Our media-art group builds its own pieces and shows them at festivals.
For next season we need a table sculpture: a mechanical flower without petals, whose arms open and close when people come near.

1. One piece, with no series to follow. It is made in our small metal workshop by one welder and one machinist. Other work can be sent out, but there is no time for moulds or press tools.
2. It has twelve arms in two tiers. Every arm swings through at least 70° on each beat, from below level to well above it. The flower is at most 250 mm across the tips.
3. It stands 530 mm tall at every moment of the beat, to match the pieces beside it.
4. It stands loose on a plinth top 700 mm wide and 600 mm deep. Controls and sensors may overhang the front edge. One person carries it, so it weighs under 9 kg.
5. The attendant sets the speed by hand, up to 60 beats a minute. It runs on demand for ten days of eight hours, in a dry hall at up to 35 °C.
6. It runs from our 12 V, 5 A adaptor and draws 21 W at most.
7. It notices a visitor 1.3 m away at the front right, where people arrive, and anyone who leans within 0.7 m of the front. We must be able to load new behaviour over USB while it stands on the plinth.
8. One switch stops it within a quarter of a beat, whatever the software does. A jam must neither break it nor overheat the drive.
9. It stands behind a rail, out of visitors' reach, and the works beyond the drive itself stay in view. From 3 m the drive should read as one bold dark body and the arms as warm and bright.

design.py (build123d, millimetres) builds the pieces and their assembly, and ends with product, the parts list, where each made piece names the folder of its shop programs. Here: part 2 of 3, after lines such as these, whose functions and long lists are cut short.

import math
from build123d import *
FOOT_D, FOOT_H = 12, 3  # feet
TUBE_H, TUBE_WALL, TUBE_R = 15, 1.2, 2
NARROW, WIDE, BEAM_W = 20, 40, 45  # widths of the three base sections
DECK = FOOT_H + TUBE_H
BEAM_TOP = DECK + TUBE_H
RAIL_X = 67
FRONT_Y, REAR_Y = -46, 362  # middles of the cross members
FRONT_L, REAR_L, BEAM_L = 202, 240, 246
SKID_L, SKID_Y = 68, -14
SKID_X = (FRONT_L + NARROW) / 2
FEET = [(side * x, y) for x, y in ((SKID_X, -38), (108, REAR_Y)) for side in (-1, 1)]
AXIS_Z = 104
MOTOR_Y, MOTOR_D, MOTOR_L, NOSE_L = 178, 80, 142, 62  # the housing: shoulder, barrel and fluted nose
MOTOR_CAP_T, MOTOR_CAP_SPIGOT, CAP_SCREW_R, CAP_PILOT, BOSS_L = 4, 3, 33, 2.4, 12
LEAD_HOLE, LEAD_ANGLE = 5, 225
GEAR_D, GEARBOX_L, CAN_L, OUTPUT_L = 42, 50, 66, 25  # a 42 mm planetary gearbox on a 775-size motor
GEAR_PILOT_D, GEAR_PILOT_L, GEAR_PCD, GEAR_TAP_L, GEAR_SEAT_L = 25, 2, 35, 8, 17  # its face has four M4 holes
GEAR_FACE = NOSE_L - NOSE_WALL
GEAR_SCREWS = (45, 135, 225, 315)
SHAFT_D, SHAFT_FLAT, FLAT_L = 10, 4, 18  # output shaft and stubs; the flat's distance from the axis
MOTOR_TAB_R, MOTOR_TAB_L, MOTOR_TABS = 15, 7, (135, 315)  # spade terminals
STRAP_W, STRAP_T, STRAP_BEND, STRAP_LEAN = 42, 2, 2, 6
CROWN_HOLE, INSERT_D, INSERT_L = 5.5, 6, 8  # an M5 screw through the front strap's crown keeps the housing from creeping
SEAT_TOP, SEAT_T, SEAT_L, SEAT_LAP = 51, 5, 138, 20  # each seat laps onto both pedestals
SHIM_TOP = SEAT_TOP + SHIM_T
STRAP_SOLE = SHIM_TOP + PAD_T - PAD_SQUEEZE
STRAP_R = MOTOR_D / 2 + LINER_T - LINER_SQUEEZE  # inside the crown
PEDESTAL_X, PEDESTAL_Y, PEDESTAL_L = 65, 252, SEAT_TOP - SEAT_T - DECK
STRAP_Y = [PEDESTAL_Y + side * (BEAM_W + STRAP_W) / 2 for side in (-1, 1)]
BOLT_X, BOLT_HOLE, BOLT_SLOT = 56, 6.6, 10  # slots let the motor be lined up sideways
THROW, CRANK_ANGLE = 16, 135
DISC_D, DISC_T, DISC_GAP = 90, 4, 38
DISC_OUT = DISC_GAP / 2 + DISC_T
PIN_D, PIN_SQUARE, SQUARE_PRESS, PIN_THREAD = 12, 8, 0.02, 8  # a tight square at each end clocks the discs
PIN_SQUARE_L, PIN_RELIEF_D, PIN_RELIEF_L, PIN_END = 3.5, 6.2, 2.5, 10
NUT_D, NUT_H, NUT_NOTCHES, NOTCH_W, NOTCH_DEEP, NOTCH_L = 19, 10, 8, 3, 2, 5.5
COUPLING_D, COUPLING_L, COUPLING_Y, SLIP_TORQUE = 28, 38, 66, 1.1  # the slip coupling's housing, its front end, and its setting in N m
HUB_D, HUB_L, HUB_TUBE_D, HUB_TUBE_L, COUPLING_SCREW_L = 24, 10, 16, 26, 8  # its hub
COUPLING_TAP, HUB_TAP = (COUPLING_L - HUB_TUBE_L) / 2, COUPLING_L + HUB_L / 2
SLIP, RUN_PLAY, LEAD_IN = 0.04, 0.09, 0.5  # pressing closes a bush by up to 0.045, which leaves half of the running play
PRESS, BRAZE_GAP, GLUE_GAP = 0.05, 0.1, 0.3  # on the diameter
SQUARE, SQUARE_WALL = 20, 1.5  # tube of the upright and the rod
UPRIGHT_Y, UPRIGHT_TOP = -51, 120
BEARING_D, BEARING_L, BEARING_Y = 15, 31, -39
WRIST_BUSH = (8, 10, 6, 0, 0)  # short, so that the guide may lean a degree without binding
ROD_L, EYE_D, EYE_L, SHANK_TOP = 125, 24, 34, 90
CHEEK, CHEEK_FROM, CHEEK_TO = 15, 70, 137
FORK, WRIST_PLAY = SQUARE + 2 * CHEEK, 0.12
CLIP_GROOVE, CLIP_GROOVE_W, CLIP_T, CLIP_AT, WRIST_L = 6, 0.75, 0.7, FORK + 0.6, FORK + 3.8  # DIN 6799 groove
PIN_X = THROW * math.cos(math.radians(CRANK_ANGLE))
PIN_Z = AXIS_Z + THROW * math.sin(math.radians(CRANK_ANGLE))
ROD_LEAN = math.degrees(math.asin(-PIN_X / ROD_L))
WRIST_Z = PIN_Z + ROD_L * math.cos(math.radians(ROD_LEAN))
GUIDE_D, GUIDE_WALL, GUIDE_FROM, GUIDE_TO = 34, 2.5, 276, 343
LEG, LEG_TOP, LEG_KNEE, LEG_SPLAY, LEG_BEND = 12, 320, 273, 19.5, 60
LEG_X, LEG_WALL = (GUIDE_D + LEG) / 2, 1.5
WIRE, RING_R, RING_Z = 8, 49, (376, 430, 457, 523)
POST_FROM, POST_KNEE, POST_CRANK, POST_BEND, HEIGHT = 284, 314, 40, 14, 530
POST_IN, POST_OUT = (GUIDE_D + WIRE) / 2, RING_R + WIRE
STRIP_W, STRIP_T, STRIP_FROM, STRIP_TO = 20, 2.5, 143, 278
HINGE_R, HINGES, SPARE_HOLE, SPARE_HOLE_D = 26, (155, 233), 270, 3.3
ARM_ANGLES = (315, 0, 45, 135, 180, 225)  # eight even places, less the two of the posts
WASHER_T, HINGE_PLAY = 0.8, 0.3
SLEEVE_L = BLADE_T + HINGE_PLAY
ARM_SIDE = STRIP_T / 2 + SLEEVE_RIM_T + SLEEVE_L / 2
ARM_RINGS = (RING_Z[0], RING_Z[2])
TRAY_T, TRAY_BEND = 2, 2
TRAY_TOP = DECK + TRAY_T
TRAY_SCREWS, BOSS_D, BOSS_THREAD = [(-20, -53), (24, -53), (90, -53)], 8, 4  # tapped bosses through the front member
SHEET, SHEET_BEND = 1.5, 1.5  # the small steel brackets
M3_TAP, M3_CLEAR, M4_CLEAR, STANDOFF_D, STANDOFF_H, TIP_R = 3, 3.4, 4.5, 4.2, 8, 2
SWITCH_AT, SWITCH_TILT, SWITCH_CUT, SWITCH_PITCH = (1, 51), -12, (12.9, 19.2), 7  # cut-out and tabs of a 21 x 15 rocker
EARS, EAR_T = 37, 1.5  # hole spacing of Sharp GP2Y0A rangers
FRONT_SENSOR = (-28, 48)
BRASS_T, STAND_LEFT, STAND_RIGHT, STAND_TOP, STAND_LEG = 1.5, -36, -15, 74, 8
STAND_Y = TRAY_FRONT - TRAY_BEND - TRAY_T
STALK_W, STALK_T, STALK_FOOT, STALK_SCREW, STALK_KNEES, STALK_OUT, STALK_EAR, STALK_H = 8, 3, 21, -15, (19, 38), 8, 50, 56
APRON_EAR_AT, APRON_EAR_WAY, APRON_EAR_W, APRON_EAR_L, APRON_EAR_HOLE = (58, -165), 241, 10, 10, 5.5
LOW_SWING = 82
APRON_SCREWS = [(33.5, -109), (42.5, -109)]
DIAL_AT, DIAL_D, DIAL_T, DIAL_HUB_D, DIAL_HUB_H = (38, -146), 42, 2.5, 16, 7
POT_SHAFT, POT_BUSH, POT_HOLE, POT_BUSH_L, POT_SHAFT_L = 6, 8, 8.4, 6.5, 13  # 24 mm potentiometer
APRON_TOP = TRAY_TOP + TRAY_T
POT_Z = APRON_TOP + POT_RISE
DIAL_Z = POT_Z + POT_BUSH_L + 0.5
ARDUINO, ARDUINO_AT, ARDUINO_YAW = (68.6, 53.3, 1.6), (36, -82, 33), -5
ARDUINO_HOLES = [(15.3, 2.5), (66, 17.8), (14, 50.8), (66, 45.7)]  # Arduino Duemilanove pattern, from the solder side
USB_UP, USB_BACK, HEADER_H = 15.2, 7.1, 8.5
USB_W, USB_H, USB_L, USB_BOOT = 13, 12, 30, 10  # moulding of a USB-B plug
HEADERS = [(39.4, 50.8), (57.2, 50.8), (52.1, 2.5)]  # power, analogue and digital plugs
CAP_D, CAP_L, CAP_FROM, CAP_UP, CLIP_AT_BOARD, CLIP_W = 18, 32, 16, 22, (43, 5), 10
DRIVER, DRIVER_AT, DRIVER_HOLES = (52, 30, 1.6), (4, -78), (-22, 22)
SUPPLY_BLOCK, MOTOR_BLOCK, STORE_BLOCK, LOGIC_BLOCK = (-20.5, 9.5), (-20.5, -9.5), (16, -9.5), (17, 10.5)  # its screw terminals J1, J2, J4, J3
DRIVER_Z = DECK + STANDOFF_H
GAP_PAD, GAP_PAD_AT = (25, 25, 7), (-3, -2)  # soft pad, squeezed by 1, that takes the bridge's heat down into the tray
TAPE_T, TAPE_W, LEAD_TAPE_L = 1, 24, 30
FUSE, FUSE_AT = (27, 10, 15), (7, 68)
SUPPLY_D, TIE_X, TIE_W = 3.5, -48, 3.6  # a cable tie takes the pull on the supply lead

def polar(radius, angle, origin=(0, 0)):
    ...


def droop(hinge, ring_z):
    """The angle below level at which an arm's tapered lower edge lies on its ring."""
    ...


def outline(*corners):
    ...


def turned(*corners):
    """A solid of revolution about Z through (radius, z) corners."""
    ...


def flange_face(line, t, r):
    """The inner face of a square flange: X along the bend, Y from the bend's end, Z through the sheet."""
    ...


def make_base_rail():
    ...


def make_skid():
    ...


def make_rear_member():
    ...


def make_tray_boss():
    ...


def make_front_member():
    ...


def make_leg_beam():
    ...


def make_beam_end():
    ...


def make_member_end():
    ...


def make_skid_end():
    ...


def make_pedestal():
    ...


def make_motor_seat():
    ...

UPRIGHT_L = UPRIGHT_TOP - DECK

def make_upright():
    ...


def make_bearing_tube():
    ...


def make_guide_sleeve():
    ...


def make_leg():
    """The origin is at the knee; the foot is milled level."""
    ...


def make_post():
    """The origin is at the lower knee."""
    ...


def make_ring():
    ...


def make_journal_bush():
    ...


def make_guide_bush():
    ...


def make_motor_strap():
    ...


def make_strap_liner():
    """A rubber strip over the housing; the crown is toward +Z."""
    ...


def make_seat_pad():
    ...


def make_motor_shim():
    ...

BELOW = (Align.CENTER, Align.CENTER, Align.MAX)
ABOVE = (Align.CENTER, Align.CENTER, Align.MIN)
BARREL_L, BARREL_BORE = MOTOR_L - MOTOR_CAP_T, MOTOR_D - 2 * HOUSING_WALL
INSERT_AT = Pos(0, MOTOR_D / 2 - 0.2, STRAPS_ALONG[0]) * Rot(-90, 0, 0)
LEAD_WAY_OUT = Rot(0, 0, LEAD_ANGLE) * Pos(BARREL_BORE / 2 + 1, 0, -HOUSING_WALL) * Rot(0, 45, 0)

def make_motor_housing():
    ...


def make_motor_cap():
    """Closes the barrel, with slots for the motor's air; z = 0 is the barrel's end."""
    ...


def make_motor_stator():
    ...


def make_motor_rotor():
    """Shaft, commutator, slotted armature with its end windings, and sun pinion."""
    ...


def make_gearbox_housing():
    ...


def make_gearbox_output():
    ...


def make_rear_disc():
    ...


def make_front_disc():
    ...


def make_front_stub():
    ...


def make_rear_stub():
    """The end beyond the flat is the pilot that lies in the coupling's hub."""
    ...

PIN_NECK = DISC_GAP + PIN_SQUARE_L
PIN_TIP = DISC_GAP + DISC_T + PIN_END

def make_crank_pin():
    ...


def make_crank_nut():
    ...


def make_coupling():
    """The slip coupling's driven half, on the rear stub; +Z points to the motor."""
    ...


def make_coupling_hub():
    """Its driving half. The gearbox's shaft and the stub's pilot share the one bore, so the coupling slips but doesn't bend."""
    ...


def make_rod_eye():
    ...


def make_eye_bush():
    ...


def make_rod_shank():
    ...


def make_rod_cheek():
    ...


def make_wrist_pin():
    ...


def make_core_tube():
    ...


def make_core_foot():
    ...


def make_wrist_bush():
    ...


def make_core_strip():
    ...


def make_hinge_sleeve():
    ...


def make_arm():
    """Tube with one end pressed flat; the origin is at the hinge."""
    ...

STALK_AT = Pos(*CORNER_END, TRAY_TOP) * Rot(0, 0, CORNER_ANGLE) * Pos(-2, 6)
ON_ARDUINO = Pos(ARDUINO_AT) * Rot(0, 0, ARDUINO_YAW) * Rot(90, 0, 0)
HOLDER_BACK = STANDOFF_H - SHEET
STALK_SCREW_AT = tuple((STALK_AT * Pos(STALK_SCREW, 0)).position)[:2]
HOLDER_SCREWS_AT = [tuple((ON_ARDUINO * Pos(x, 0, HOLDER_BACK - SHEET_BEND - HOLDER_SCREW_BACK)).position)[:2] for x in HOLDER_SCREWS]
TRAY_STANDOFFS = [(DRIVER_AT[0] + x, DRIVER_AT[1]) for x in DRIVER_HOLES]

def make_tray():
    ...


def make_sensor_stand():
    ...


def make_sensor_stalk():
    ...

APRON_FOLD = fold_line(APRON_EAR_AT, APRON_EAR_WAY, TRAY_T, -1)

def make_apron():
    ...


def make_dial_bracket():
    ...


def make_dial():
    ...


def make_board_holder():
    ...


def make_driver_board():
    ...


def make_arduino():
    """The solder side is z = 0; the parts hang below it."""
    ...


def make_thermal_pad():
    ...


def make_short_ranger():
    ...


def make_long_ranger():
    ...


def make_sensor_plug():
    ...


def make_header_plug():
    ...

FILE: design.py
def make_usb_plug():
    with BuildPart() as plug:
        with BuildSketch(Plane.YZ):
            RectangleRounded(USB_W, USB_H, 2.5)
        extrude(amount=-USB_L)
        with BuildSketch(Plane.YZ.offset(-USB_L)):
            Circle(3.5)
        extrude(amount=-USB_BOOT)
        Box(10, 8.1 + PRESS, 7.4, align=(Align.MIN, Align.CENTER, Align.CENTER))
    return plug.part


def make_stop_switch():
    with BuildPart() as switch:
        Box(19, 12.7, 11, align=BELOW)
        Box(21, 15, 2, align=ABOVE)
        with BuildSketch(Plane.XZ):  # a springy wing at each end snaps in behind the wall
            add(outline((9.5, -TRAY_T - 0.05), (10.1, -TRAY_T - 0.05), (9.5, -6)))
            mirror(about=Plane.YZ)
        extrude(amount=2.5, both=True)
        with Locations((0, 0, -0.5)), GridLocations(16.6, 0, 2, 1):
            Box(0.8, 12.7, 9, align=BELOW, mode=Mode.SUBTRACT)
        extrude(Plane.XZ * outline((-8.3, 2), (8.3, 2), (8.3, 5.1), (0, 3.2), (-8.3, 3.1)), 5, both=True)
        with Locations((0, 0, -11)), GridLocations(SWITCH_PITCH, SWITCH_PITCH, 3, 2):
            Box(0.8, 3.7, 6.1, align=BELOW)
    return switch.part


def make_potentiometer():
    with BuildPart() as pot:
        add(turned((0, -10), (11, -10), (12, -9), (12, 0), (POT_BUSH / 2, 0), (POT_BUSH / 2, POT_BUSH_L), (POT_SHAFT / 2 + 0.03, POT_BUSH_L), (POT_SHAFT / 2 + 0.03, -2), (0, -2)))
        with Locations((-13, 0, -3)):
            Box(6, 15, 1.5)
        with Locations((-18, 0, -3)), GridLocations(0, 5, 1, 3):
            Box(4, 2, 0.5)
    return pot.part


def make_pot_shaft():
    with BuildPart() as shaft:
        with Locations((0, 0, -2)):
            Cylinder((POT_SHAFT - SLIP) / 2, POT_SHAFT_L + 2, align=ABOVE)
        with Locations((2, 0, POT_BUSH_L + 1)):
            Box(2, POT_SHAFT, POT_SHAFT_L, align=(Align.MIN, Align.CENTER, Align.MIN), mode=Mode.SUBTRACT)
    return shaft.part


def make_capacitor():
    r = CAP_D / 2
    with BuildPart() as cap:
        add(turned((0, 0), (r - 0.8, 0), (r, 0.8), (r, CAP_L - 5), (r - 0.6, CAP_L - 4), (r, CAP_L - 3), (r, CAP_L - 0.8), (r - 0.8, CAP_L), (0, CAP_L)))
        with Locations((0, 0, CAP_L)), GridLocations(0, 7.5, 1, 2):
            Cylinder(0.4, 4, align=ABOVE)
    return cap.part


def make_p_clip():
    """The origin is under its screw."""
    centre = (CAP_UP - CLIP_AT_BOARD[1], CAP_D / 2 + 1)
    with BuildPart() as clip:
        with BuildSketch(Plane.YZ):
            with Locations(centre):
                Circle(CAP_D / 2 + 1)
            with Locations((-4.5, 0)):
                Rectangle(centre[0] + 3, 2, align=Align.MIN)
            with Locations(centre):
                Circle(CAP_D / 2, mode=Mode.SUBTRACT)
        extrude(amount=CLIP_W / 2, both=True)
        Hole(M3_CLEAR / 2, 2)
    return clip.part


def make_fuse_holder():
    with BuildPart() as holder:
        Box(*FUSE)
        fillet(holder.edges().filter_by(Axis.Y), 1.5)
        Box(FUSE[0] + 1, FUSE[1] + 1, 0.6, mode=Mode.SUBTRACT)  # seam of the lid
        Box(FUSE[0] - 1, FUSE[1] - 1, 1)
    return holder.part


def make_leg_tape():
    """Turns of tape round a leg and the leads at its outer side, +X."""
    with BuildPart() as tape:
        with BuildSketch():
            with BuildLine():
                FilletPolyline((-7, -7), (7, -7), (13.5, -3), (13.5, 3), (7, 7), (-7, 7), radius=3, close=True)
            make_face()
            RectangleRounded(LEG, LEG, TUBE_R, mode=Mode.SUBTRACT)
            with Locations((LEG / 2, 0)):
                RectangleRounded(12.6, 7.4, 2.5, mode=Mode.SUBTRACT)
        extrude(amount=TAPE_W / 2, both=True)
    return tape.part


def make_tape_flag():
    with BuildPart() as flag:
        extrude(Plane.XZ * outline((0, -12), (29, -24), (33, -4), (0, 8)), TAPE_T / 2, both=True)
    return flag.part


def make_splice_tape():
    """Tape wound over the joints of the supply lead."""
    with BuildPart() as tape:
        with BuildSketch(Plane.XZ):
            with BuildLine():
                FilletPolyline((-10, 0), (18, 0), (18, 20), (-9, 31), (-10, 23), (-19, 15), radius=1.5, close=True)
            make_face()
        extrude(amount=5, both=True)
    return tape.part


def make_cable_tie():
    """Round the leg beam and the supply lead; the origin is in the middle of the beam."""
    lead = (SPLICE_AT[1], (TUBE_H + SUPPLY_D) / 2)
    with BuildPart() as tie:
        with BuildSketch(Plane.YZ):
            RectangleRounded(BEAM_W + 2, TUBE_H + 2, TUBE_R + 1)
            with Locations(lead):
                Circle(SUPPLY_D / 2 + 1)
            with Locations((BEAM_W / 2 + 2.5, 0)):  # head
                Rectangle(4, 5)
            RectangleRounded(BEAM_W, TUBE_H, TUBE_R, mode=Mode.SUBTRACT)
            with Locations((lead[0], lead[1] - 1)):
                SlotCenterToCenter(2, SUPPLY_D, rotation=90, mode=Mode.SUBTRACT)
        extrude(amount=TIE_W / 2, both=True)
    return tie.part


def make_cord_tape():
    with BuildPart() as tape:
        with BuildSketch():
            SlotOverall(9.6, 5.6)
            SlotOverall(8.3, 4.2, mode=Mode.SUBTRACT)
        extrude(amount=22, both=True)
    return tape.part


def make_lead_tape():
    """Round the motor's two leads, where they leave the left leg."""
    with BuildPart() as tape:
        with BuildSketch():
            SlotOverall(5.2, 3.4)
            SlotOverall(3.6, 1.8, mode=Mode.SUBTRACT)
        extrude(amount=LEAD_TAPE_L / 2, both=True)
    return tape.part


def make_ferrite():
    with BuildPart() as ferrite:
        add(turned((1.8, -20), (3, -20), (3.5, -14), (6.5, -14), (8, -12.5), (8, 12.5), (6.5, 14), (3.5, 14), (3, 20), (1.8, 20)))
        with Locations(*[(0, 0, z) for z in range(-10, 11, 4)]):
            Torus(8, 0.6, mode=Mode.SUBTRACT)
    return ferrite.part


def make_rubber_foot():
    return turned((0, 0), (FOOT_D / 2, 0), (FOOT_D / 2 - 1, -FOOT_H), (0, -FOOT_H))


def screw(d, length, head_d, head_h, key):
    """A screw with a domed head; key is the hexagon socket's size, or 0 for a cross recess."""
    r = d / 2
    with BuildPart() as part:
        with BuildSketch(Plane.XZ):
            with BuildLine():
                Polyline((0.25 * head_d, head_h), (0, head_h), (0, -length), (0.77 * r, -length), (r, 0.23 * r - length), (r, 0), (head_d / 2, 0), (head_d / 2, (0.15 if key else 0.4) * head_h))
                RadiusArc((head_d / 2, (0.15 if key else 0.4) * head_h), (0.25 * head_d, head_h), -0.5 * head_d)
            make_face()
        revolve(axis=Axis.Z)
        with BuildSketch(Plane.XY.offset(head_h)):
            if key:
                RegularPolygon(key / 2, 6, major_radius=False)
            else:
                Rectangle(0.45 * head_d, 0.2 * d)
                Rectangle(0.2 * d, 0.45 * head_d)
        extrude(amount=-0.6 * head_h, mode=Mode.SUBTRACT)
    return part.part


def set_screw(d, length):
    with BuildPart() as part:
        add(turned((0, 0), (d / 2, 0), (d / 2, 0.12 * d - length), (0.38 * d, -length), (0, -length)))
        with BuildSketch():
            RegularPolygon(d / 4, 6, major_radius=False)
        extrude(amount=-0.45 * d, mode=Mode.SUBTRACT)
    return part.part


def nut(d, flats, height, collar=0):
    corner = flats / math.sqrt(3)
    with BuildPart() as part:
        with BuildSketch():
            RegularPolygon(flats / 2, 6, major_radius=False)
        extrude(amount=height)
        add(turned((0, 0), (flats / 2 - 0.01, 0), (corner + 0.01, 0.11 * d), (corner + 0.01, height - 0.11 * d), (flats / 2 - 0.01, height), (0, height)), mode=Mode.INTERSECT)
        if collar:
            with Locations((0, 0, height)):
                Cone(0.47 * flats, 0.4 * flats, collar, align=ABOVE)
        Hole(d / 2)
    return part.part


def washer(bore, outside, t):
    return turned((bore / 2, 0), (outside / 2, 0), (outside / 2, t), (bore / 2, t))


def make_crown_insert():
    return turned((2.5, 0), (INSERT_D / 2, 0), (INSERT_D / 2, -INSERT_L), (2.5, -INSERT_L))


def make_e_clip():
    with BuildPart() as clip:
        with BuildSketch():
            Circle(6)
            Circle(CLIP_GROOVE / 2, mode=Mode.SUBTRACT)
            add(outline((0, -2.63), (2, -2.63), (7, -4), (7, 4), (2, 2.63), (0, 2.63)), mode=Mode.SUBTRACT)
        extrude(amount=CLIP_T)
    return clip.part


# ======================================================================== places
ALONG_Y, UPRIGHT, TO_FRONT, TO_REAR, UPSIDE_DOWN = Rot(0, 0, 90), Rot(0, -90, 0), Rot(90, 0, 0), Rot(-90, 0, 0), Rot(180, 0, 0)
BASE_Z = FOOT_H + TUBE_H / 2
ON_MOTOR = Pos(0, MOTOR_Y, AXIS_Z) * TO_FRONT
ON_GEARBOX = ON_MOTOR * Pos(0, 0, GEAR_FACE)
ON_CRANK = Pos(0, 0, AXIS_Z) * TO_FRONT * Rot(0, 0, CRANK_ANGLE)
ON_COUPLING = ON_CRANK * Pos(0, 0, -COUPLING_Y) * UPSIDE_DOWN
ON_ROD = Pos(PIN_X, 0, PIN_Z) * TO_FRONT * Rot(0, 0, 90 - ROD_LEAN)
ON_CORE = Pos(0, 0, WRIST_Z)
BOLTS = [(side * BOLT_X, y) for y in STRAP_Y for side in (-1, 1)]
ARM_HINGES = [ON_CORE * Rot(0, 0, angle) * Pos(HINGE_R, 0, z) for z in HINGES for angle in ARM_ANGLES]
ARM_DROOPS = [droop(z, ring) for z, ring in zip(HINGES, ARM_RINGS) for _ in ARM_ANGLES]
ON_FRONT_SENSOR = Pos(FRONT_SENSOR[0], STAND_Y - BRASS_T, FRONT_SENSOR[1]) * TO_FRONT
ON_SIDE_SENSOR = STALK_AT * Pos(STALK_OUT + STALK_T / 2, 0, STALK_EAR - EARS / 2) * Rot(0, 90, 0) * Rot(0, 0, -90)
ON_LOW_SENSOR = Pos(0, 0, TRAY_TOP) * flange_face(APRON_FOLD, TRAY_T, TRAY_BEND).location * Pos(APRON_EAR_W / 2, APRON_EAR_HOLE, TRAY_T) * Rot(0, 0, 180 - LOW_SWING) * Pos(0, -EARS / 2)
SENSORS = [ON_FRONT_SENSOR, ON_SIDE_SENSOR, ON_LOW_SENSOR]
# M3 screws with locknuts: the face under each head, and the thickness that it clamps
SHORT_BOLTS = {
    "front sensor": (ON_FRONT_SENSOR * Pos(0, EARS / 2, EAR_T), EAR_T + BRASS_T),
    "low sensor": (ON_LOW_SENSOR * Pos(0, EARS / 2, EAR_T), EAR_T + TRAY_T),
    "clip": (ON_ARDUINO * Pos(*CLIP_AT_BOARD, STANDOFF_H + 2), 2 + SHEET),
    **{f"holder {k}": (Pos(x, y, TRAY_TOP + SHEET), SHEET + TRAY_T) for k, (x, y) in enumerate(HOLDER_SCREWS_AT, 1)},
}
LONG_BOLTS = {
    "stand": (ON_FRONT_SENSOR * Pos(0, -EARS / 2, EAR_T), EAR_T + BRASS_T + TRAY_T),
    "side sensor": (ON_SIDE_SENSOR * Pos(0, -EARS / 2, EAR_T), EAR_T + STALK_T),
    "stalk": (Pos(*STALK_SCREW_AT, TRAY_TOP + STALK_T), STALK_T + TRAY_T),
    **{f"apron {k}": (Pos(x, y, APRON_TOP + SHEET), SHEET + 2 * TRAY_T) for k, (x, y) in enumerate(APRON_SCREWS, 1)},
}
M3_BOLTS = SHORT_BOLTS | LONG_BOLTS
ON_SWITCH = Pos(SWITCH_AT[0], STAND_Y, SWITCH_AT[1]) * TO_FRONT * Rot(0, 0, 90 + SWITCH_TILT)
ON_POT = Pos(*DIAL_AT, POT_Z)
ON_CAPACITOR = ON_ARDUINO * Pos(CAP_FROM + CAP_L, CAP_UP, STANDOFF_H + 1 + CAP_D / 2) * Rot(0, -90, 0)
ON_USB = ON_ARDUINO * Pos(-7.3, USB_UP, -USB_BACK)
ON_HEADERS = [ON_ARDUINO * Pos(x, y, -ARDUINO[2] - HEADER_H) for x, y in HEADERS]
ON_LEGS = [Rot(0, 0, angle) * Pos(LEG_X, 0, LEG_KNEE) for angle in (180, 0)]
ON_TAPES = [leg * Rot(0, -LEG_SPLAY, 0) * Pos(0, 0, -down) for leg, down in zip(ON_LEGS, (227, 211))]
SPLICE_AT = (-24, -11, BEAM_TOP)
FUSE_Y = UPRIGHT_Y - (SQUARE + FUSE[1]) / 2
LEAD_TAPE_AT, LEAD_TAPE_WAY = Vector(-102, -30, 49), Vector(1, -0.6, 0).normalized()
FERRITE_AT, FERRITE_WAY = Vector(-211, -12, 27), Vector(-1, -0.25, 0).normalized()
CORD_TAPE_AT, CORD_TAPE_WAY = Vector(-267, -41, 30), Vector(-1, -0.75, 0).normalized()

if __name__ == "__main__":
    leg, post, ring, arm, strip = make_leg(), make_post(), make_ring(), make_arm(), make_core_strip()
    rail, skid, pedestal, seat, foot = make_base_rail(), make_skid(), make_pedestal(), make_motor_seat(), make_rubber_foot()
    strap, liner, pad, cheek = make_motor_strap(), make_strap_liner(), make_seat_pad(), make_rod_cheek()
    guide_bush, eye_bush, leg_tape, beam_end, member_end = make_guide_bush(), make_eye_bush(), make_leg_tape(), make_beam_end(), make_member_end()
    short_ranger, sensor_plug, header_plug = make_short_ranger(), make_sensor_plug(), make_header_plug()
    hinge_screw, hinge_washer, hinge_nut = screw(4, 12, 7.6, 2.2, 2.5), washer(4.3, 9, WASHER_T), nut(4, 7, 3.2)
    strap_bolt, strap_washer, strap_nut = screw(6, 25, 10.5, 3.3, 4), washer(6.4, 12, 1.6), nut(6, 10, 5.2, 1.8)
    board_screw, short_screw, long_screw, tray_screw = *(screw(3, length, 5.6, 2.4, 0) for length in (6, 8, 10)), screw(4, 8, 7.6, 2.2, 2.5)
    standoff, coupling_screw, small_nut = washer(3, STANDOFF_D, STANDOFF_H), set_screw(5, COUPLING_SCREW_L), nut(3, 5.5, 2.4, 1.6)
    boss, shim, skid_end, hinge_sleeve = make_tray_boss(), make_motor_shim(), make_skid_end(), make_hinge_sleeve()
    gearbox_screw, cap_screw = screw(4, 10, 7.6, 2.2, 2.5), screw(2.9, 16, 5.5, 2.4, 0)

    assembly = Compound(children=[
        *[Pos(side * RAIL_X, (FRONT_Y + REAR_Y) / 2, BASE_Z) * ALONG_Y * rail for side in (-1, 1)],  # Base rail
        Pos(0, REAR_Y, BASE_Z) * make_rear_member(),  # Rear member-1
        Pos(0, FRONT_Y, BASE_Z) * make_front_member(),  # Front member-1
        *[Pos(x, y, FOOT_H) * boss for x, y in TRAY_SCREWS],  # Tray boss
        *[Pos(side * SKID_X, SKID_Y, BASE_Z) * ALONG_Y * skid for side in (-1, 1)],  # Skid
        Pos(0, 0, BASE_Z + TUBE_H) * make_leg_beam(),  # Leg beam-1
        *[Pos(side * BEAM_L / 2, 0, BASE_Z + TUBE_H) * Rot(0, 0, -90 * side) * TO_FRONT * beam_end for side in (-1, 1)],  # Beam end
        *[Pos(side * length / 2, y, BASE_Z) * Rot(0, 0, -90 * side) * TO_FRONT * member_end for length, y in ((REAR_L, REAR_Y), (FRONT_L, FRONT_Y)) for side in (-1, 1)],  # Member end
        *[Pos(side * SKID_X, SKID_Y - SKID_L / 2, BASE_Z) * TO_REAR * skid_end for side in (-1, 1)],  # Skid end
        *[Pos(side * PEDESTAL_X, PEDESTAL_Y, DECK + PEDESTAL_L / 2) * UPRIGHT * pedestal for side in (-1, 1)],  # Pedestal
        *[Pos(0, y, SEAT_TOP - SEAT_T) * Rot(0, 0, angle) * seat for y, angle in zip(STRAP_Y, (0, 180))],  # Motor seat
        Pos(0, UPRIGHT_Y, DECK + UPRIGHT_L / 2) * UPRIGHT * make_upright(),  # Upright-1
        Pos(0, BEARING_Y, AXIS_Z) * TO_FRONT * make_bearing_tube(),  # Bearing tube-1
        Pos(0, BEARING_Y, AXIS_Z) * TO_FRONT * make_journal_bush(),  # Journal bush-1
        *[place * leg for place in ON_LEGS],  # Leg
        Pos(0, 0, GUIDE_FROM) * make_guide_sleeve(),  # Guide sleeve-1
        *[place * guide_bush for place in (Pos(0, 0, GUIDE_FROM), Pos(0, 0, GUIDE_TO) * UPSIDE_DOWN)],  # Guide bush
        *[Rot(0, 0, angle) * Pos(POST_IN, 0, POST_KNEE) * post for angle in (-90, 90)],  # Post
        *[Pos(0, 0, z) * ring for z in RING_Z],  # Ring
        *[Pos(x, y, FOOT_H) * foot for x, y in FEET],  # Rubber foot
        ON_MOTOR * make_motor_housing(),  # Motor housing-1
        ON_MOTOR * Pos(0, 0, -BARREL_L) * make_motor_cap(),  # Motor cap-1
        *[ON_MOTOR * Pos(side * CAP_SCREW_R, 0, -MOTOR_L) * UPSIDE_DOWN * cap_screw for side in (-1, 1)],  # Cap screw
        ON_MOTOR * INSERT_AT * make_crown_insert(),  # Crown insert-1
        ON_GEARBOX * make_motor_stator(),  # Motor stator-1
        ON_GEARBOX * make_motor_rotor(),  # Motor rotor-1
        ON_GEARBOX * make_gearbox_housing(),  # Gearbox housing-1
        ON_GEARBOX * Rot(0, 0, CRANK_ANGLE) * make_gearbox_output(),  # Gearbox output-1
        *[ON_MOTOR * Pos(*polar(GEAR_PCD / 2, angle), NOSE_L) * gearbox_screw for angle in GEAR_SCREWS],  # Gearbox screw
        *[Pos(0, y, SEAT_TOP) * shim for y in STRAP_Y],  # Motor shim
        *[Pos(x, y, SHIM_TOP) * pad for x, y in BOLTS],  # Seat pad
        *[Pos(0, y, AXIS_Z) * liner for y in STRAP_Y],  # Strap liner
        *[Pos(0, y, AXIS_Z) * strap for y in STRAP_Y],  # Motor strap
        Pos(0, STRAP_Y[0], AXIS_Z + STRAP_R + STRAP_T) * screw(5, 12, 9.5, 2.75, 3),  # Crown screw-1
        *[Pos(x, y, STRAP_SOLE + STRAP_T) * strap_bolt for x, y in BOLTS],  # Strap bolt
        *[Pos(x, y, SEAT_TOP - SEAT_T) * UPSIDE_DOWN * strap_washer for x, y in BOLTS],  # Strap washer
        *[Pos(x, y, SEAT_TOP - SEAT_T - 1.6) * UPSIDE_DOWN * strap_nut for x, y in BOLTS],  # Strap nut
        ON_COUPLING * make_coupling(),  # Coupling-1
        ON_COUPLING * make_coupling_hub(),  # Coupling hub-1
        *[ON_COUPLING * Pos(SHAFT_FLAT + COUPLING_SCREW_L, 0, z) * Rot(0, 90, 0) * coupling_screw for z in (COUPLING_TAP, HUB_TAP)],  # Coupling screw
        ON_CRANK * Pos(0, 0, -DISC_OUT) * UPSIDE_DOWN * make_rear_stub(),  # Rear stub-1
        ON_CRANK * Pos(0, 0, -DISC_OUT) * make_rear_disc(),  # Rear disc-1
        ON_CRANK * Pos(THROW, 0, -DISC_GAP / 2) * make_crank_pin(),  # Crank pin-1
        ON_CRANK * Pos(0, 0, DISC_GAP / 2) * make_front_disc(),  # Front disc-1
        ON_CRANK * Pos(0, 0, DISC_OUT) * make_front_stub(),  # Front stub-1
        ON_CRANK * Pos(THROW, 0, DISC_OUT) * make_crank_nut(),  # Crank nut-1
        ON_ROD * Pos(0, 0, -EYE_L / 2) * make_rod_eye(),  # Rod eye-1
        *[ON_ROD * way * Pos(0, 0, -EYE_L / 2) * eye_bush for way in (Rot(), UPSIDE_DOWN)],  # Eye bush
        ON_ROD * make_rod_shank(),  # Rod shank-1
        *[ON_ROD * Pos(0, 0, side * (SQUARE + CHEEK) / 2) * cheek for side in (1, -1)],  # Rod cheek
        ON_CORE * TO_REAR * Pos(0, 0, -FORK / 2) * make_wrist_pin(),  # Wrist pin-1
        ON_CORE * TO_REAR * Pos(0, 0, CLIP_AT - FORK / 2) * make_e_clip(),  # Wrist clip-1
        ON_CORE * make_core_foot(),  # Core foot-1
        ON_CORE * TO_REAR * Pos(0, 0, -WRIST_BUSH[2] / 2) * make_wrist_bush(),  # Wrist bush-1
        ON_CORE * make_core_tube(),  # Core tube-1
        *[ON_CORE * Rot(0, 0, angle) * TO_FRONT * Pos(0, 0, -STRIP_T / 2) * strip for angle in ARM_ANGLES],  # Core strip
        *[hinge * Pos(0, ARM_SIDE, 0) * Rot(0, angle, 0) * arm for hinge, angle in zip(ARM_HINGES, ARM_DROOPS)],  # Arm
        *[hinge * Pos(0, ARM_SIDE - SLEEVE_L / 2, 0) * TO_REAR * hinge_sleeve for hinge in ARM_HINGES],  # Hinge sleeve
        *[hinge * Pos(0, ARM_SIDE + SLEEVE_L / 2, 0) * TO_REAR * hinge_washer for hinge in ARM_HINGES],  # Hinge washer
        *[hinge * Pos(0, ARM_SIDE + SLEEVE_L / 2 + WASHER_T, 0) * TO_REAR * hinge_screw for hinge in ARM_HINGES],  # Hinge screw
        *[hinge * Pos(0, -STRIP_T / 2, 0) * TO_FRONT * hinge_nut for hinge in ARM_HINGES],  # Hinge nut
        Pos(0, 0, DECK) * make_tray(),  # Tray-1
        *[Pos(x, y, TRAY_TOP) * tray_screw for x, y in TRAY_SCREWS],  # Tray screw
        Pos(0, STAND_Y, 0) * TO_FRONT * make_sensor_stand(),  # Sensor stand-1
        STALK_AT * make_sensor_stalk(),  # Sensor stalk-1
        Pos(0, 0, TRAY_TOP) * make_apron(),  # Apron-1
        *[place * short_ranger for place in SENSORS[:2]],  # Short ranger
        ON_LOW_SENSOR * make_long_ranger(),  # Long ranger-1
        *[place * Pos(-7.9, 0, 3) * sensor_plug for place in SENSORS],  # Sensor plug
        Pos(*DIAL_AT, APRON_TOP) * ALONG_Y * make_dial_bracket(),  # Dial bracket-1
        ON_POT * Rot(0, 0, 180) * make_potentiometer(),  # Potentiometer-1
        ON_POT * make_pot_shaft(),  # Potentiometer shaft-1
        ON_POT * Pos(0, 0, SHEET) * nut(POT_BUSH, 13, 4),  # Potentiometer nut-1
        Pos(*DIAL_AT, DIAL_Z) * UPSIDE_DOWN * make_dial(),  # Dial-1
        Pos(*DIAL_AT, DIAL_Z + DIAL_HUB_H / 2) * Rot(0, 90, 0) * Pos(0, 0, 8) * set_screw(3, 6),  # Dial screw-1
        ON_ARDUINO * Pos(0, 0, HOLDER_BACK) * make_board_holder(),  # Board holder-1
        ON_ARDUINO * make_arduino(),  # Arduino-1
        *[place * header_plug for place in ON_HEADERS],  # Header plug
        ON_USB * make_usb_plug(),  # USB plug-1
        ON_ARDUINO * Pos(*CLIP_AT_BOARD, STANDOFF_H) * make_p_clip(),  # P-clip-1
        ON_CAPACITOR * make_capacitor(),  # Capacitor-1
        Pos(*DRIVER_AT, DRIVER_Z) * make_driver_board(),  # Driver board-1
        Pos(*DRIVER_AT, TRAY_TOP) * Pos(*GAP_PAD_AT) * make_thermal_pad(),  # Thermal pad-1
        *[Pos(x, y, DECK) * standoff for x, y in TRAY_STANDOFFS],  # Standoff
        *[ON_ARDUINO * Pos(x, y, STANDOFF_H) * UPSIDE_DOWN * standoff for x, y in ARDUINO_HOLES[:2]],  # Standoff
        *[Pos(x, y, DRIVER_Z + DRIVER[2]) * board_screw for x, y in TRAY_STANDOFFS],  # Board screw
        *[ON_ARDUINO * Pos(x, y, -ARDUINO[2]) * UPSIDE_DOWN * board_screw for x, y in ARDUINO_HOLES[:2]],  # Board screw
        *[place * short_screw for place, _ in SHORT_BOLTS.values()],  # Short screw
        *[place * long_screw for place, _ in LONG_BOLTS.values()],  # Long screw
        *[place * Pos(0, 0, -grip) * UPSIDE_DOWN * small_nut for place, grip in M3_BOLTS.values()],  # Bracket nut
        ON_SWITCH * make_stop_switch(),  # Stop switch-1
        Pos(FUSE_AT[0], FUSE_Y, FUSE_AT[1]) * make_fuse_holder(),  # Fuse holder-1
        *[place * leg_tape for place in ON_TAPES],  # Leg tape
        ON_TAPES[1] * Pos(13.5, 0, 0) * make_tape_flag(),  # Tape flag-1
        Pos(SPLICE_AT) * make_splice_tape(),  # Splice tape-1
        Pos(TIE_X, 0, BASE_Z + TUBE_H) * make_cable_tie(),  # Cable tie-1
        Plane(CORD_TAPE_AT, x_dir=(0, 0, 1), z_dir=CORD_TAPE_WAY).location * make_cord_tape(),  # Cord tape-1
        Plane(LEAD_TAPE_AT, x_dir=(0, 0, 1), z_dir=LEAD_TAPE_WAY).location * make_lead_tape(),  # Lead tape-1
        Plane(FERRITE_AT, z_dir=FERRITE_WAY).location * make_ferrite(),  # Ferrite-1
    ])

    STEEL, DARK, ZINC = "mild steel S235", "blackened steel", "zinc steel"
    BROWN, UMBER, BRIGHT, GREY = "#6e5440 steel", "#4a4036 steel", "#a89272 steel", "#5c5b54 steel"  # bare steel under oil
    GEAR_MOTOR = "planetary gearbox motor 42 mm, size 775, 12 V 20 W, 3000 rpm, 50:1"
    SLIP_COUPLING = f"friction slip coupling 28 mm, bores 10, adjustable, set to {SLIP_TORQUE} N m"
    POTENTIOMETER, TAPE = "potentiometer 24 mm 10k linear", "PVC insulating tape"
    TURN_AXIS, ARM_COUNT = [0, -1, 0], len(ARM_HINGES)

    def made(name, material=STEEL, finish=DARK, **more):
        return {name: {"folder": name.lower().replace(" ", "_"), "material": material, "finish": finish, **more}}

    def bought(name, what, finish=None, **more):
        return {name: {"bought": what, **({"finish": finish} if finish else {}), **more}}

    def thread(d, pitch, start, end, male=False):
        return {"male": male, "d": d, "pitch": pitch, "from": list(start), "to": list(end)}

    def copies(name, first, last=None):
        return [f"{name}-{k}" for k in (range(1, first + 1) if last is None else range(first, last + 1))]

    def at(place, x=0, y=0, z=0):
        return [round(v, 4) for v in (place * Pos(x, y, z)).position]

    def way(place, x=0, y=0, z=1):
        return [round(v, 6) for v in (place * Pos(x, y, z)).position - place.position]

    def put(names, source=None, travel=30, **more):
        return {"put": [names] if isinstance(names, str) else names, **({"from": list(source), "travel": travel} if source else {}), **more}

    UP, DOWN, LEFT, RIGHT, FRONT, REAR = (0, 0, 1), (0, 0, -1), (-1, 0, 0), (1, 0, 0), (0, -1, 0), (0, 1, 0)
    PIN_WAY, ROD_WAY, BOARD_FRONT, BOARD_BACK = way(ON_CRANK, 1, 0, 0), way(ON_ROD, 1, 0, 0), way(ON_ARDUINO), way(ON_ARDUINO, z=-1)

    def hinge_steps(k):
        side, back, out = way(ARM_HINGES[k], 0, 1, 0), way(ARM_HINGES[k], 0, -1, 0), way(ARM_HINGES[k], 1, 0, 0)
        arm_way = way(ARM_HINGES[k] * Rot(0, ARM_DROOPS[k] - 15, 0), 1, 0, 0)
        return [{"group": f"arm {k + 1}", "steps": [put(f"Arm-{k + 1}"), put(f"Hinge sleeve-{k + 1}", back, 6)]}, put(f"@arm {k + 1}", arm_way, 60),
                put(f"Hinge washer-{k + 1}", out, 15), put(f"Hinge screw-{k + 1}", side, 12.1), put(f"Hinge nut-{k + 1}", back, 4)]

    def bolt_steps(*names):
        steps = []
        for name in names:
            kind, bolts = ("Short screw", SHORT_BOLTS) if name in SHORT_BOLTS else ("Long screw", LONG_BOLTS)
            steps += [put(f"{kind}-{list(bolts).index(name) + 1}", way(bolts[name][0]), 12), put(f"Bracket nut-{list(M3_BOLTS).index(name) + 1}", way(bolts[name][0], z=-1), 6)]
        return steps

    def sensor_steps(name, k, *bolts):
        return [put(name, way(SENSORS[k]), 20), *bolt_steps(*bolts), put(f"Sensor plug-{k + 1}", way(SENSORS[k], -1, 0, 0), 8)]

    # ---- Wiring
    def lead(d, colour, *points):
        """A lead on the frame, running smoothly through the points."""
        spots = [Vector(p) for p in points]
        heads = [(b - a).normalized() for a, b in zip(spots, spots[1:])]
        ways = [heads[0], *((a + b).normalized() for a, b in zip(heads, heads[1:])), heads[-1]]
        ways[1], ways[-2] = heads[0], heads[-1]
        return {"d": d, "finish": f"{colour} plastic", "through": [["frame", [round(v, 2) for v in p], [round(v, 3) for v in w]] for p, w in zip(spots, ways)]}

    def leaving(place, spot, heading, length=4):
        """A lead's first two points: on its terminal, and straight out of it."""
        return [at(place, *spot), at(place, *(Vector(spot) + Vector(heading) * length))]

    def beside(points, offset):
        return [Vector(p) + Vector(offset) for p in points]

    def terminal(block, k, count, pitch, facing):
        place = Pos(*DRIVER_AT, DRIVER_Z + DRIVER[2]) * Pos(*block) * Rot(0, 0, facing)
        return leaving(place, (3, (k - (count - 1) / 2) * pitch, 3), RIGHT, 5)

    def header(plug, k, shift=0):
        return leaving(ON_HEADERS[plug], ((k - 2.5) * 2.54, shift, -14), DOWN)

    def sensor_pin(k, pin):
        return leaving(SENSORS[k], (-15.8, 2 * (pin - 1), 3), LEFT)

    def through_tape(side):
        return [at(ON_TAPES[0], 9.1, 1.3 * side, z) for z in (15, -15)]

    def in_housing(side):
        """From behind the motor forward along the barrel, and out at its shoulder."""
        along = [at(ON_MOTOR, *polar(radius, LEAD_ANGLE + side * turn), z) for radius, turn, z in ((22, 45, -84), (29, 10, -72), (29, 2, -50), (29, 2, -22))]
        return [*along, *(at(ON_MOTOR * LEAD_WAY_OUT, 0, side, z) for z in (-7, 0, 5))]

    def lead_tape(side):
        return [LEAD_TAPE_AT + LEAD_TAPE_WAY * along * LEAD_TAPE_L + Vector(0, 0, 0.9 * side) for along in (-0.6, -0.45, 0.5, 0.65)]

    def cord_tape(side):
        return [CORD_TAPE_AT + CORD_TAPE_WAY * along + Vector(0, 0, side) for along in (-31, -18, 20, 34)]

    SUPPLY, MOTOR = [[terminal(block, k, 2, 3.5, 180) for k in (0, 1)] for block in (SUPPLY_BLOCK, MOTOR_BLOCK)]
    STORE, LOGIC = [terminal(STORE_BLOCK, k, 2, 3.5, -90) for k in (0, 1)], [terminal(LOGIC_BLOCK, k, 4, 2.54, 90) for k in range(4)]
    MOTOR_TAB = [leaving(ON_GEARBOX, (*polar(MOTOR_TAB_R, angle), -GEARBOX_L - CAN_L - MOTOR_TAB_L), DOWN, 6) for angle in MOTOR_TABS]
    SWITCH_TAB, (RUN_TAB, COMMON_TAB, BRAKE_TAB) = [[Vector(at(ON_SWITCH, x * SWITCH_PITCH, side * SWITCH_PITCH / 2, -16)) for x in (1, 0, -1)] for side in (-1, 1)]
    MOTOR_ENDS = [[(-41, -79, 35), (-33, -84, 46), COMMON_TAB + (-8, 0, 0), COMMON_TAB], [(-40, -82, 30), *MOTOR[1][::-1]]]
    SPLICE, FUSE_BOX = Pos(SPLICE_AT), Pos(FUSE_AT[0], FUSE_Y, FUSE_AT[1])
    POT_LUG = [leaving(ON_POT * Rot(0, 0, 180), (-20, y, -3), LEFT, 3) for y in (-5, 0, 5)]
    FRONT_RUN = [(-72, -103, 55), (-88, -93, 53), (-74, -80, 54), (-37, -77, 58), (8, -77, 62), (30, -70, 72), (56, -46, 88)]
    LOW_RUN = [(39, -199, 35), (24, -206, 19), (6, -201, 14), (-7, -185, 20), (-3, -162, 29), (16, -122, 37), (24, -94, 56), (31, -71, 66)]
    DIAL_RUN = [(70, -143, 37), (73, -133, 52), (76, -123, 69), (79, -103, 89), (82, -80, 97)]

    # Supply: 12 V, 5 A from an outside adaptor > splice > 2 A fuse > stop switch > driver J1; its minus runs from the splice to J1. The fuse opens from 2.7 A.
    # 12 V rail, 1.75 A at most: DRV8870 bridge > J2 > the stop switch's second pole > motor (2.5 A rated, 1.6 ohm); the reservoir capacitor is on J4.
    # The bridge chops at 1.6 A whatever the program does (4 W in a stalled winding), shuts down when hot or shorted, and brakes the motor unless D5 is high.
    # Stop switch: one pole cuts the supply; the other takes the motor off the bridge and then shorts it, which stops the crank within about 15 degrees.
    # 7.6 V rail: 7808 and a blocking diode on the driver, 0.15 A > J3 > the Arduino's VIN; so USB can't feed the motor past the stop switch.
    # 5 V rail: the Arduino's own regulator > three rangers and the potentiometer; leads that share a pin are soldered to it together.
    # Signals: rangers > A0 to A2, potentiometer > A3, shunt > A4; D5 > J3 > the bridge's input. The USB lead is for programming.
    cables = [
        lead(SUPPLY_D, "black", (-322, -95, 2), (-315, -85, 9), *cord_tape(-2.4)[::-1], *[FERRITE_AT + FERRITE_WAY * along for along in (19, 0, -19, -29)], (-164, -8, 29), (-142, -18, 38),
             (-118, -23, 42), (-83, -17, 39), *leaving(SPLICE, (-11, 0, SUPPLY_D / 2), LEFT, 20)[::-1]),
        lead(4.2, "#27477d", (-333, -95, 2.2), (-323, -85, 11), *cord_tape(2)[::-1], (-208, -10, 45), (-182, -10, 58), (-161, -18, 62), (-142, -32, 60), (-121, -46, 51),
             (-101, -60, 41), (-78, -68, 36), (-52, -69, 40), *leaving(ON_USB, (-USB_L - USB_BOOT, 0, 0), LEFT, 10)[::-1]),
        lead(1.8, "orange", *leaving(SPLICE, (12, -5, 9), FRONT, 8), (-17, -42, 53), (-20, -58, 65), *leaving(FUSE_BOX, (-FUSE[0] / 2, 0, 0), LEFT)[::-1]),
        lead(1.8, "yellow", *leaving(FUSE_BOX, (FUSE[0] / 2, 0, 0), RIGHT, 2), (30, -73, 66), (23, -83, 61), SWITCH_TAB[0] + (6, 0, 0), SWITCH_TAB[0]),
        lead(1.8, "red", SWITCH_TAB[1], SWITCH_TAB[1] + (4, 0, -1), (11, -84, 43), (4, -83, 38.5), (-27, -80, 39), (-36, -77, 38), (-34, -72, 32.5), *SUPPLY[1][::-1]),
        lead(1.8, "#7a68b8", BRAKE_TAB, BRAKE_TAB + (-8, 0, 0), (-27, -85, 44), (-33, -86, 37), *beside(MOTOR[1][::-1], (0, 0, 0.9))),
        lead(1.8, "#b0543c", RUN_TAB, RUN_TAB + (-8, 0, 0), (-30, -88, 50), (-36, -89, 37), *MOTOR[0][::-1]),
        lead(1.8, "white", *leaving(SPLICE, (-2, -5, 5), FRONT, 10), (-35, -45, 34), (-35, -59, 31), *SUPPLY[0][::-1]),
        *[lead(1.8, colour, *MOTOR_TAB[k], *in_housing(2 * k - 1), *beside([(-62, 125, 76), (-83, 60, 80), (-97, 16, 88)], (0, 0, -3 * k)), *through_tape(1 - 2 * k),
               *beside([(-117, -6, 41), (-121, -17, 48)], (2 * k, 0, 0)), *lead_tape(1 - 2 * k), *beside([(-62, -44, 42), (-50, -62, 30)], (0, -2 * k, 0)), *MOTOR_ENDS[k])
          for k, colour in enumerate(("#b0543c", "#7a68b8"))],
        *[lead(1.4, colour, *leaving(ON_CAPACITOR, (0, 7.5 * k - 3.75, CAP_L + 4), UP, 3), (27 - 4 * k, -105, 46 + 3 * k), (21 - 3.5 * k, -106, 37), *STORE[1 - k][::-1])
          for k, colour in enumerate(("white", "grey"))],
        *[lead(1.2, colour, *LOGIC[3 - k], (38, -50 + 1.5 * k, 40), (66 - 4 * k, -47 + 1.5 * k, 70), *header(0, 5 - 2 * k)[::-1]) for k, colour in enumerate(("red", "black"))],
        lead(1.2, "white", *LOGIC[1], (40, -47, 36), (76, -48, 52), (100, -58, 72), *header(1, 4)[::-1]),
        lead(1.2, "yellow", *LOGIC[0], (34, -44.5, 33), (80, -51.5, 36), *header(2, 2)[::-1]),
        *[lead(1.2, colour, *sensor_pin(0, k), *beside(FRONT_RUN, (0, 0, 1.3 * (k - 1))), *more, *end[::-1])
          for k, (colour, more, end) in enumerate((("yellow", [(80, -50, 92)], header(1, 0)), ("white", [(72, -50, 91)], header(0, 3, 0.6)), ("red", [(70, -50, 93)], header(0, 2, 0.6))))],
        lead(1.2, "yellow", *sensor_pin(1, 0), (128, -108, 70), (144, -86, 91), (146, -72, 93), (128, -62, 85), (108, -58, 84), *header(1, 1)[::-1]),
        lead(1.2, "white", *sensor_pin(1, 1), (120, -105, 60), (122, -80, 78), (104, -55, 93), (86, -52, 90), *header(0, 4)[::-1]),
        lead(1.2, "red", *sensor_pin(1, 2), (124, -103, 66), (144, -92, 92), (159, -84, 101), (159, -71, 105), (145, -62, 99), (118, -50, 90), (88, -48, 86), *header(0, 2, -0.6)[::-1]),
        lead(1.2, "yellow", *sensor_pin(2, 0), *beside(LOW_RUN, (0, 0, -1.3)), (58, -48, 94), (86, -48, 97), (102, -54, 91), *header(1, 2)[::-1]),
        lead(1.2, "#3a3a3a", *sensor_pin(2, 1), *LOW_RUN, (56, -60, 98), (76, -56, 127), (96, -55, 130), (116, -55, 118), (122, -52, 96), (94, -50, 85), *header(0, 4, 0.6)[::-1]),
        lead(1.2, "orange", *sensor_pin(2, 2), *beside(LOW_RUN, (0, 0, 1.3)), (52, -56, 96), (70, -46, 98), (78, -48, 88), *header(0, 2, 0.3)[::-1]),
        *[lead(1.2, colour, *POT_LUG[k], *beside(DIAL_RUN, (1.3 * (k - 1), 0, 0)), more, *end[::-1])
          for k, (colour, more, end) in enumerate((("red", (81, -56, 95), header(0, 2, -0.3)), ("orange", (100, -61, 95), header(1, 3)), ("white", (84, -56, 95), header(0, 3, -0.6))))],
    ]

    product = {
        "name": "Kinetic sculpture with flapping arms",
        "yearly": 1,
        "pieces": {
            **made("Base rail"), **made("Rear member"), **made("Front member"), **made("Skid"), **made("Leg beam"), **made("Pedestal"), **made("Motor seat"),
            **made("Tray boss", threads=[thread(BOSS_THREAD, 0.7, (0, 0, 0), (0, 0, TUBE_H))]),
            **made("Beam end"), **made("Member end"), **made("Skid end"), **made("Upright"), **made("Bearing tube", finish=BRIGHT), **made("Leg"), **made("Guide sleeve"), **made("Post", finish=BRIGHT), **made("Ring", finish=BRIGHT),
            **made("Journal bush", "phosphor bronze", "bronze"), **made("Guide bush", "phosphor bronze", "bronze"),
            **made("Eye bush", "phosphor bronze", "bronze"), **made("Wrist bush", "phosphor bronze", "bronze"),
            **made("Motor strap", finish="black paint"), **made("Strap liner", "rubber NR", "black rubber"), **made("Seat pad", "foam", "black rubber"),
            **made("Motor shim", "steel DC01"), **made("Motor housing", "PA12", "black paint"), **made("Motor cap", "PA12", "black paint"),
            **made("Rear stub", finish=GREY), **made("Front stub", finish=GREY), **made("Rear disc", finish=BROWN), **made("Front disc", finish=BROWN),
            **made("Crank pin", finish=GREY, threads=[thread(PIN_THREAD, 1.25, (0, 0, PIN_TIP), (0, 0, PIN_NECK + PIN_RELIEF_L), True)]),
            **made("Crank nut", "free-cutting steel 11SMnPb30", threads=[thread(PIN_THREAD, 1.25, (0, 0, 0), (0, 0, NUT_H))]),
            **made("Rod eye", finish=UMBER), **made("Rod shank", finish=UMBER), **made("Rod cheek", finish=UMBER), **made("Wrist pin", "steel C45", BRIGHT),
            **made("Core tube", finish=GREY), **made("Core foot"), **made("Core strip", finish=GREY), **made("Arm", "copper", "copper"),
            **made("Hinge sleeve", "stainless steel 303", "stainless steel"),
            **made("Tray", "steel DC01"), **made("Sensor stand", "brass C260", "brass"), **made("Sensor stalk"), **made("Apron", "steel DC01", ZINC),
            **made("Dial bracket", "steel DC01"), **made("Board holder", "steel DC01"), **made("Dial", "aluminium 6061-T6", "aluminium"), **made("Driver board", "FR4", "black plastic"),
            **bought("Motor stator", GEAR_MOTOR, ZINC, material="steel", grams=240), **bought("Motor rotor", GEAR_MOTOR, "copper", material="steel", grams=210),
            **bought("Gearbox housing", GEAR_MOTOR, DARK, material="steel", grams=250,
                     threads=[thread(4, 0.7, (*polar(GEAR_PCD / 2, angle), 0), (*polar(GEAR_PCD / 2, angle), -GEAR_TAP_L)) for angle in GEAR_SCREWS]),
            **bought("Gearbox output", GEAR_MOTOR, BRIGHT, material="steel", grams=190),
            **bought("Coupling", SLIP_COUPLING, DARK, material="steel", grams=130, threads=[thread(5, 0.8, (COUPLING_D / 2, 0, COUPLING_TAP), (SHAFT_D / 2, 0, COUPLING_TAP))]),
            **bought("Coupling hub", SLIP_COUPLING, DARK, material="steel", grams=50, threads=[thread(5, 0.8, (HUB_D / 2, 0, HUB_TAP), (SHAFT_D / 2, 0, HUB_TAP))]),
            **bought("Arduino", "Arduino Duemilanove controller 5 V 0.3 W", "#1d4f9c plastic", material="FR4", grams=27),
            **bought("Short ranger", "infrared distance sensor Sharp GP2Y0A21 5 V 30 mA", "black plastic", material="ABS", grams=3.6),
            **bought("Long ranger", "infrared distance sensor Sharp GP2Y0A02 5 V 33 mA", "black plastic", material="ABS", grams=4.8),
            **bought("Sensor plug", "JST PHR-3 plug", "white plastic", material="PA6", grams=0.2),
            **bought("Header plug", "pin plug 2.54 mm, 6 ways", "black plastic", material="PA6", grams=1),
            **bought("USB plug", "USB-B plug, moulded on its lead", "#27477d plastic", material="PVC", grams=11),
            **bought("Potentiometer", POTENTIOMETER, "black plastic", material="steel", grams=12, threads=[thread(POT_BUSH, 0.75, (0, 0, POT_BUSH_L), (0, 0, 0), True)]),
            **bought("Potentiometer shaft", POTENTIOMETER, DARK, material="steel", grams=3),
            **bought("Capacitor", "electrolytic capacitor 4700 uF 25 V", "#9a6a36 plastic", material="aluminium", grams=12),
            **bought("Thermal pad", "thermal gap pad 25 x 25 x 7, 3 W/mK, ultra-soft, insulating, self-adhesive", "grey rubber", material="silicone", grams=13),
            **bought("P-clip", "nylon P-clip 18 mm", "white plastic", material="PA6", grams=1),
            **bought("Fuse holder", "inline mini blade fuse holder with fuse 2 A 32 V", "#c8202c plastic", material="PA6", grams=6),
            **bought("Ferrite", "ferrite sleeve, moulded on the adaptor's lead", "black plastic", material="PVC", grams=15),
            **bought("Leg tape", TAPE, "#f03a20 plastic", material="PVC", grams=1), **bought("Tape flag", TAPE, "#f03a20 plastic", material="PVC", grams=0.5),
            **bought("Splice tape", TAPE + " over a splice", "#f03a20 plastic", material="PVC", grams=3), **bought("Cord tape", TAPE, "#f03a20 plastic", material="PVC", grams=1),
            **bought("Lead tape", TAPE, "#f03a20 plastic", material="PVC", grams=0.3),
            **bought("Stop switch", "rocker switch 21 x 15, two-pole changeover, 6 A", "white plastic", material="PA6", grams=5), **bought("Rubber foot", "FOOT 12x3"), **bought("Standoff", "STANDOFF M3x8"),
            **bought("Strap bolt", "ISO7380 M6x25", ZINC), **bought("Strap washer", "ISO7089 M6", ZINC), **bought("Strap nut", "ISO7040 M6", ZINC),
            **bought("Hinge screw", "ISO7380 M4x12", ZINC), **bought("Hinge washer", "ISO7089 M4", ZINC), **bought("Hinge nut", "ISO4032 M4", ZINC),
            **bought("Coupling screw", "ISO4026 M5x8"), **bought("Dial screw", "ISO4026 M3x6"), **bought("Wrist clip", "DIN6799 6"),
            **bought("Gearbox screw", "ISO7380 M4x10"), **bought("Cap screw", "TAPPING 2.9x16"), **bought("Crown screw", "ISO7380 M5x12", ZINC), **bought("Crown insert", "INSERT M5x8"),
            **bought("Cable tie", "cable tie 3.6 x 200", "black plastic", material="PA6", grams=0.6),
            **bought("Tray screw", "ISO7380 M4x8"), **bought("Short screw", "ISO7045 M3x8", ZINC), **bought("Long screw", "ISO7045 M3x10", ZINC), **bought("Bracket nut", "ISO10511 M3", ZINC),
            **bought("Board screw", "ISO7045 M3x6"), **bought("Potentiometer nut", "ISO4035 M8x0.75"),
        },
        "bodies": {
            "frame": ["Base rail-1"],
            "rotor": ["Motor rotor-1"],
            # The coupling's halves turn as one, except in a jam
            "crank": ["Gearbox output-1", "Coupling hub-1", "Coupling-1", *copies("Coupling screw", 2), "Rear stub-1", "Rear disc-1", "Crank pin-1", "Front disc-1", "Front stub-1", "Crank nut-1"],
            "rod": ["Rod eye-1", *copies("Eye bush", 2), "Rod shank-1", *copies("Rod cheek", 2), "Wrist pin-1", "Wrist clip-1"],
            "core": ["Core tube-1", "Core foot-1", "Wrist bush-1", *copies("Core strip", len(ARM_ANGLES)), *copies("Hinge screw", ARM_COUNT),
                     *copies("Hinge sleeve", ARM_COUNT), *copies("Hinge washer", ARM_COUNT), *copies("Hinge nut", ARM_COUNT)],
            **{f"arm {k}": [f"Arm-{k}"] for k in range(1, ARM_COUNT + 1)},
            "dial": ["Dial-1", "Dial screw-1", "Potentiometer shaft-1"],
        },
        "joins": [
            # Base and tower: TIG fillets
            *[[f"Base rail-{k}", other, "weld"] for k in (1, 2) for other in ("Rear member-1", "Front member-1", "Leg beam-1", f"Pedestal-{k}")],
            *[[f"Skid-{k}", other, "weld"] for k in (1, 2) for other in ("Front member-1", "Leg beam-1")],
            *[[seat, pedestal, "weld"] for seat in copies("Motor seat", 2) for pedestal in copies("Pedestal", 2)],
            *[[f"{plate}-{k}", tube, "weld"] for plate, tube in (("Beam end", "Leg beam-1"), ("Member end", "Rear member-1")) for k in (1, 2)],
            *[[name, "Front member-1", "weld"] for name in copies("Member end", 3, 4)], *[[f"Skid end-{k}", f"Skid-{k}", "weld"] for k in (1, 2)],
            *[[name, "Front member-1", "weld"] for name in copies("Tray boss", len(TRAY_SCREWS))],  # from below
            ["Upright-1", "Front member-1", "weld"], ["Bearing tube-1", "Upright-1", "weld"],
            *[[leg, other, "weld"] for leg in copies("Leg", 2) for other in ("Leg beam-1", "Guide sleeve-1")],
            *[[post, other, "weld"] for post in copies("Post", 2) for other in ("Guide sleeve-1", *copies("Ring", len(RING_Z)))],
            # Crank, rod and core: TIG; the stubs and the pin are welded on their spigots' ends, and the rear stub also round its shoulder
            ["Rear stub-1", "Rear disc-1", "weld"], ["Crank pin-1", "Rear disc-1", "weld"], ["Front stub-1", "Front disc-1", "weld"],
            *[["Rod shank-1", other, "weld"] for other in ("Rod eye-1", *copies("Rod cheek", 2))],
            *[[strip, "Core tube-1", "weld"] for strip in copies("Core strip", len(ARM_ANGLES))],
            ["Core foot-1", "Core tube-1", "solder"],  # silver-brazed by torch
            ["Crank pin-1", "Front disc-1", "press"], ["Wrist bush-1", "Core foot-1", "press"], ["Journal bush-1", "Bearing tube-1", "press"],
            *[[name, "Rod eye-1", "press"] for name in copies("Eye bush", 2)],
            *[[name, "Guide sleeve-1", "glue"] for name in copies("Guide bush", 2)],  # epoxy, whose gap takes up what the welds pull the seats
            ["Wrist clip-1", "Wrist pin-1", "snap"],
            *[[f"Rubber foot-{k}", under, "glue"] for k, under in enumerate(("Skid-1", "Skid-2", "Rear member-1", "Rear member-1"), 1)],
            *[[f"Strap liner-{k}", *join] for k in (1, 2) for join in (("Motor housing-1", "glue"), (f"Motor strap-{k}", "clamp"))],
            ["Crown insert-1", "Motor housing-1", "press"],  # heat-set
            *[[f"Standoff-{k}", sheet, "press"] for k, sheet in enumerate(("Tray-1", "Tray-1", "Board holder-1", "Board holder-1"), 1)],
            ["Thermal pad-1", "Tray-1", "glue"],  # by its adhesive face
            ["Fuse holder-1", "Upright-1", "glue"],  # by a foam adhesive pad
            ["Stop switch-1", "Tray-1", "snap"], ["Capacitor-1", "P-clip-1", "clamp"], ["USB plug-1", "Arduino-1", "press"],
            # The sensor plugs click in behind small bumps
            *[[f"Sensor plug-{k}", sensor, "press"] for k, sensor in enumerate(("Short ranger-1", "Short ranger-2", "Long ranger-1"), 1)],
            *[[plug, "Arduino-1", "press"] for plug in copies("Header plug", len(HEADERS))],
            *[[f"Leg tape-{k}", f"Leg-{k}", "glue"] for k in (1, 2)], ["Tape flag-1", "Leg tape-2", "glue"], ["Splice tape-1", "Leg beam-1", "glue"],
            ["Cable tie-1", "Leg beam-1", "tie"],
        ],
        "joints": [
            {"name": "crank", "type": "hinge", "on": "frame", "moves": "crank", "at": [0, BEARING_Y, AXIS_Z], "axis": TURN_AXIS},
            {"name": "rotor", "type": "hinge", "on": "frame", "moves": "rotor", "at": [0, MOTOR_Y, AXIS_Z], "axis": TURN_AXIS},
            {"name": "crank pin", "type": "hinge", "on": "crank", "moves": "rod", "at": [PIN_X, 0, PIN_Z], "axis": TURN_AXIS},
            {"name": "lift", "type": "slide", "on": "frame", "moves": "core", "at": [0, 0, (GUIDE_FROM + GUIDE_TO) / 2], "axis": [0, 0, 1],
             "range": [AXIS_Z + ROD_L - THROW - WRIST_Z, AXIS_Z + ROD_L + THROW - WRIST_Z]},
            # The arms' range is what the crank gives them; a hand can lift them further
            *[{"name": f"flap {k}", "type": "hinge", "on": "core", "moves": f"arm {k}", "at": at(hinge, 0, ARM_SIDE), "axis": way(hinge, 0, -1, 0), "range": [-14, 70]}
              for k, hinge in enumerate(ARM_HINGES, 1)],
            {"name": "speed", "type": "hinge", "on": "frame", "moves": "dial", "at": [*DIAL_AT, POT_Z], "axis": [0, 0, 1], "range": [-150, 150], "holds_by": ["Potentiometer-1", "Potentiometer shaft-1"]},
        ],
        "loops": [{"between": ["rod", "core"], "at": [0, 0, WRIST_Z], "axis": TURN_AXIS}],
        "couples": [{"follows": "rotor", "drive": "crank", "ratio": 50, "between": ["Motor rotor-1", "Gearbox output-1"], "unit": True}],
        "followers": [{"joint": f"flap {k + 1}", "between": [f"Arm-{k + 1}", f"Ring-{RING_Z.index(ARM_RINGS[k // len(ARM_ANGLES)]) + 1}"], "toward": -1} for k in range(ARM_COUNT)],
        # The gearbox gives 0.96 N m an ampere, 1.5 at the driver's limit. The coupling passes on no more than its setting, from the current or the rotor's
        # momentum: 69 N at the crank pin, and 1.5 times what the rated work takes. The crank multiplies that near its dead centres, and the mechanism is open:
        # the piece is shown out of visitors' reach, and the dial is for the attendant.
        "drives": [{"joint": "crank", "by": ["Motor stator-1", "Motor rotor-1"], "rated": SLIP_TORQUE, "peak": SLIP_TORQUE, "speed": 360, "brake": False}],
        "cables": cables,
        # Set screws, the crank nut, and the gearbox, crown, tray and board screws go in with medium threadlocker. Bushes and hinge sleeves are greased.
        "order": [
            put("Front member-1"), put(copies("Tray boss", len(TRAY_SCREWS)), DOWN), put(copies("Base rail", 2), REAR), put("Rear member-1", REAR),
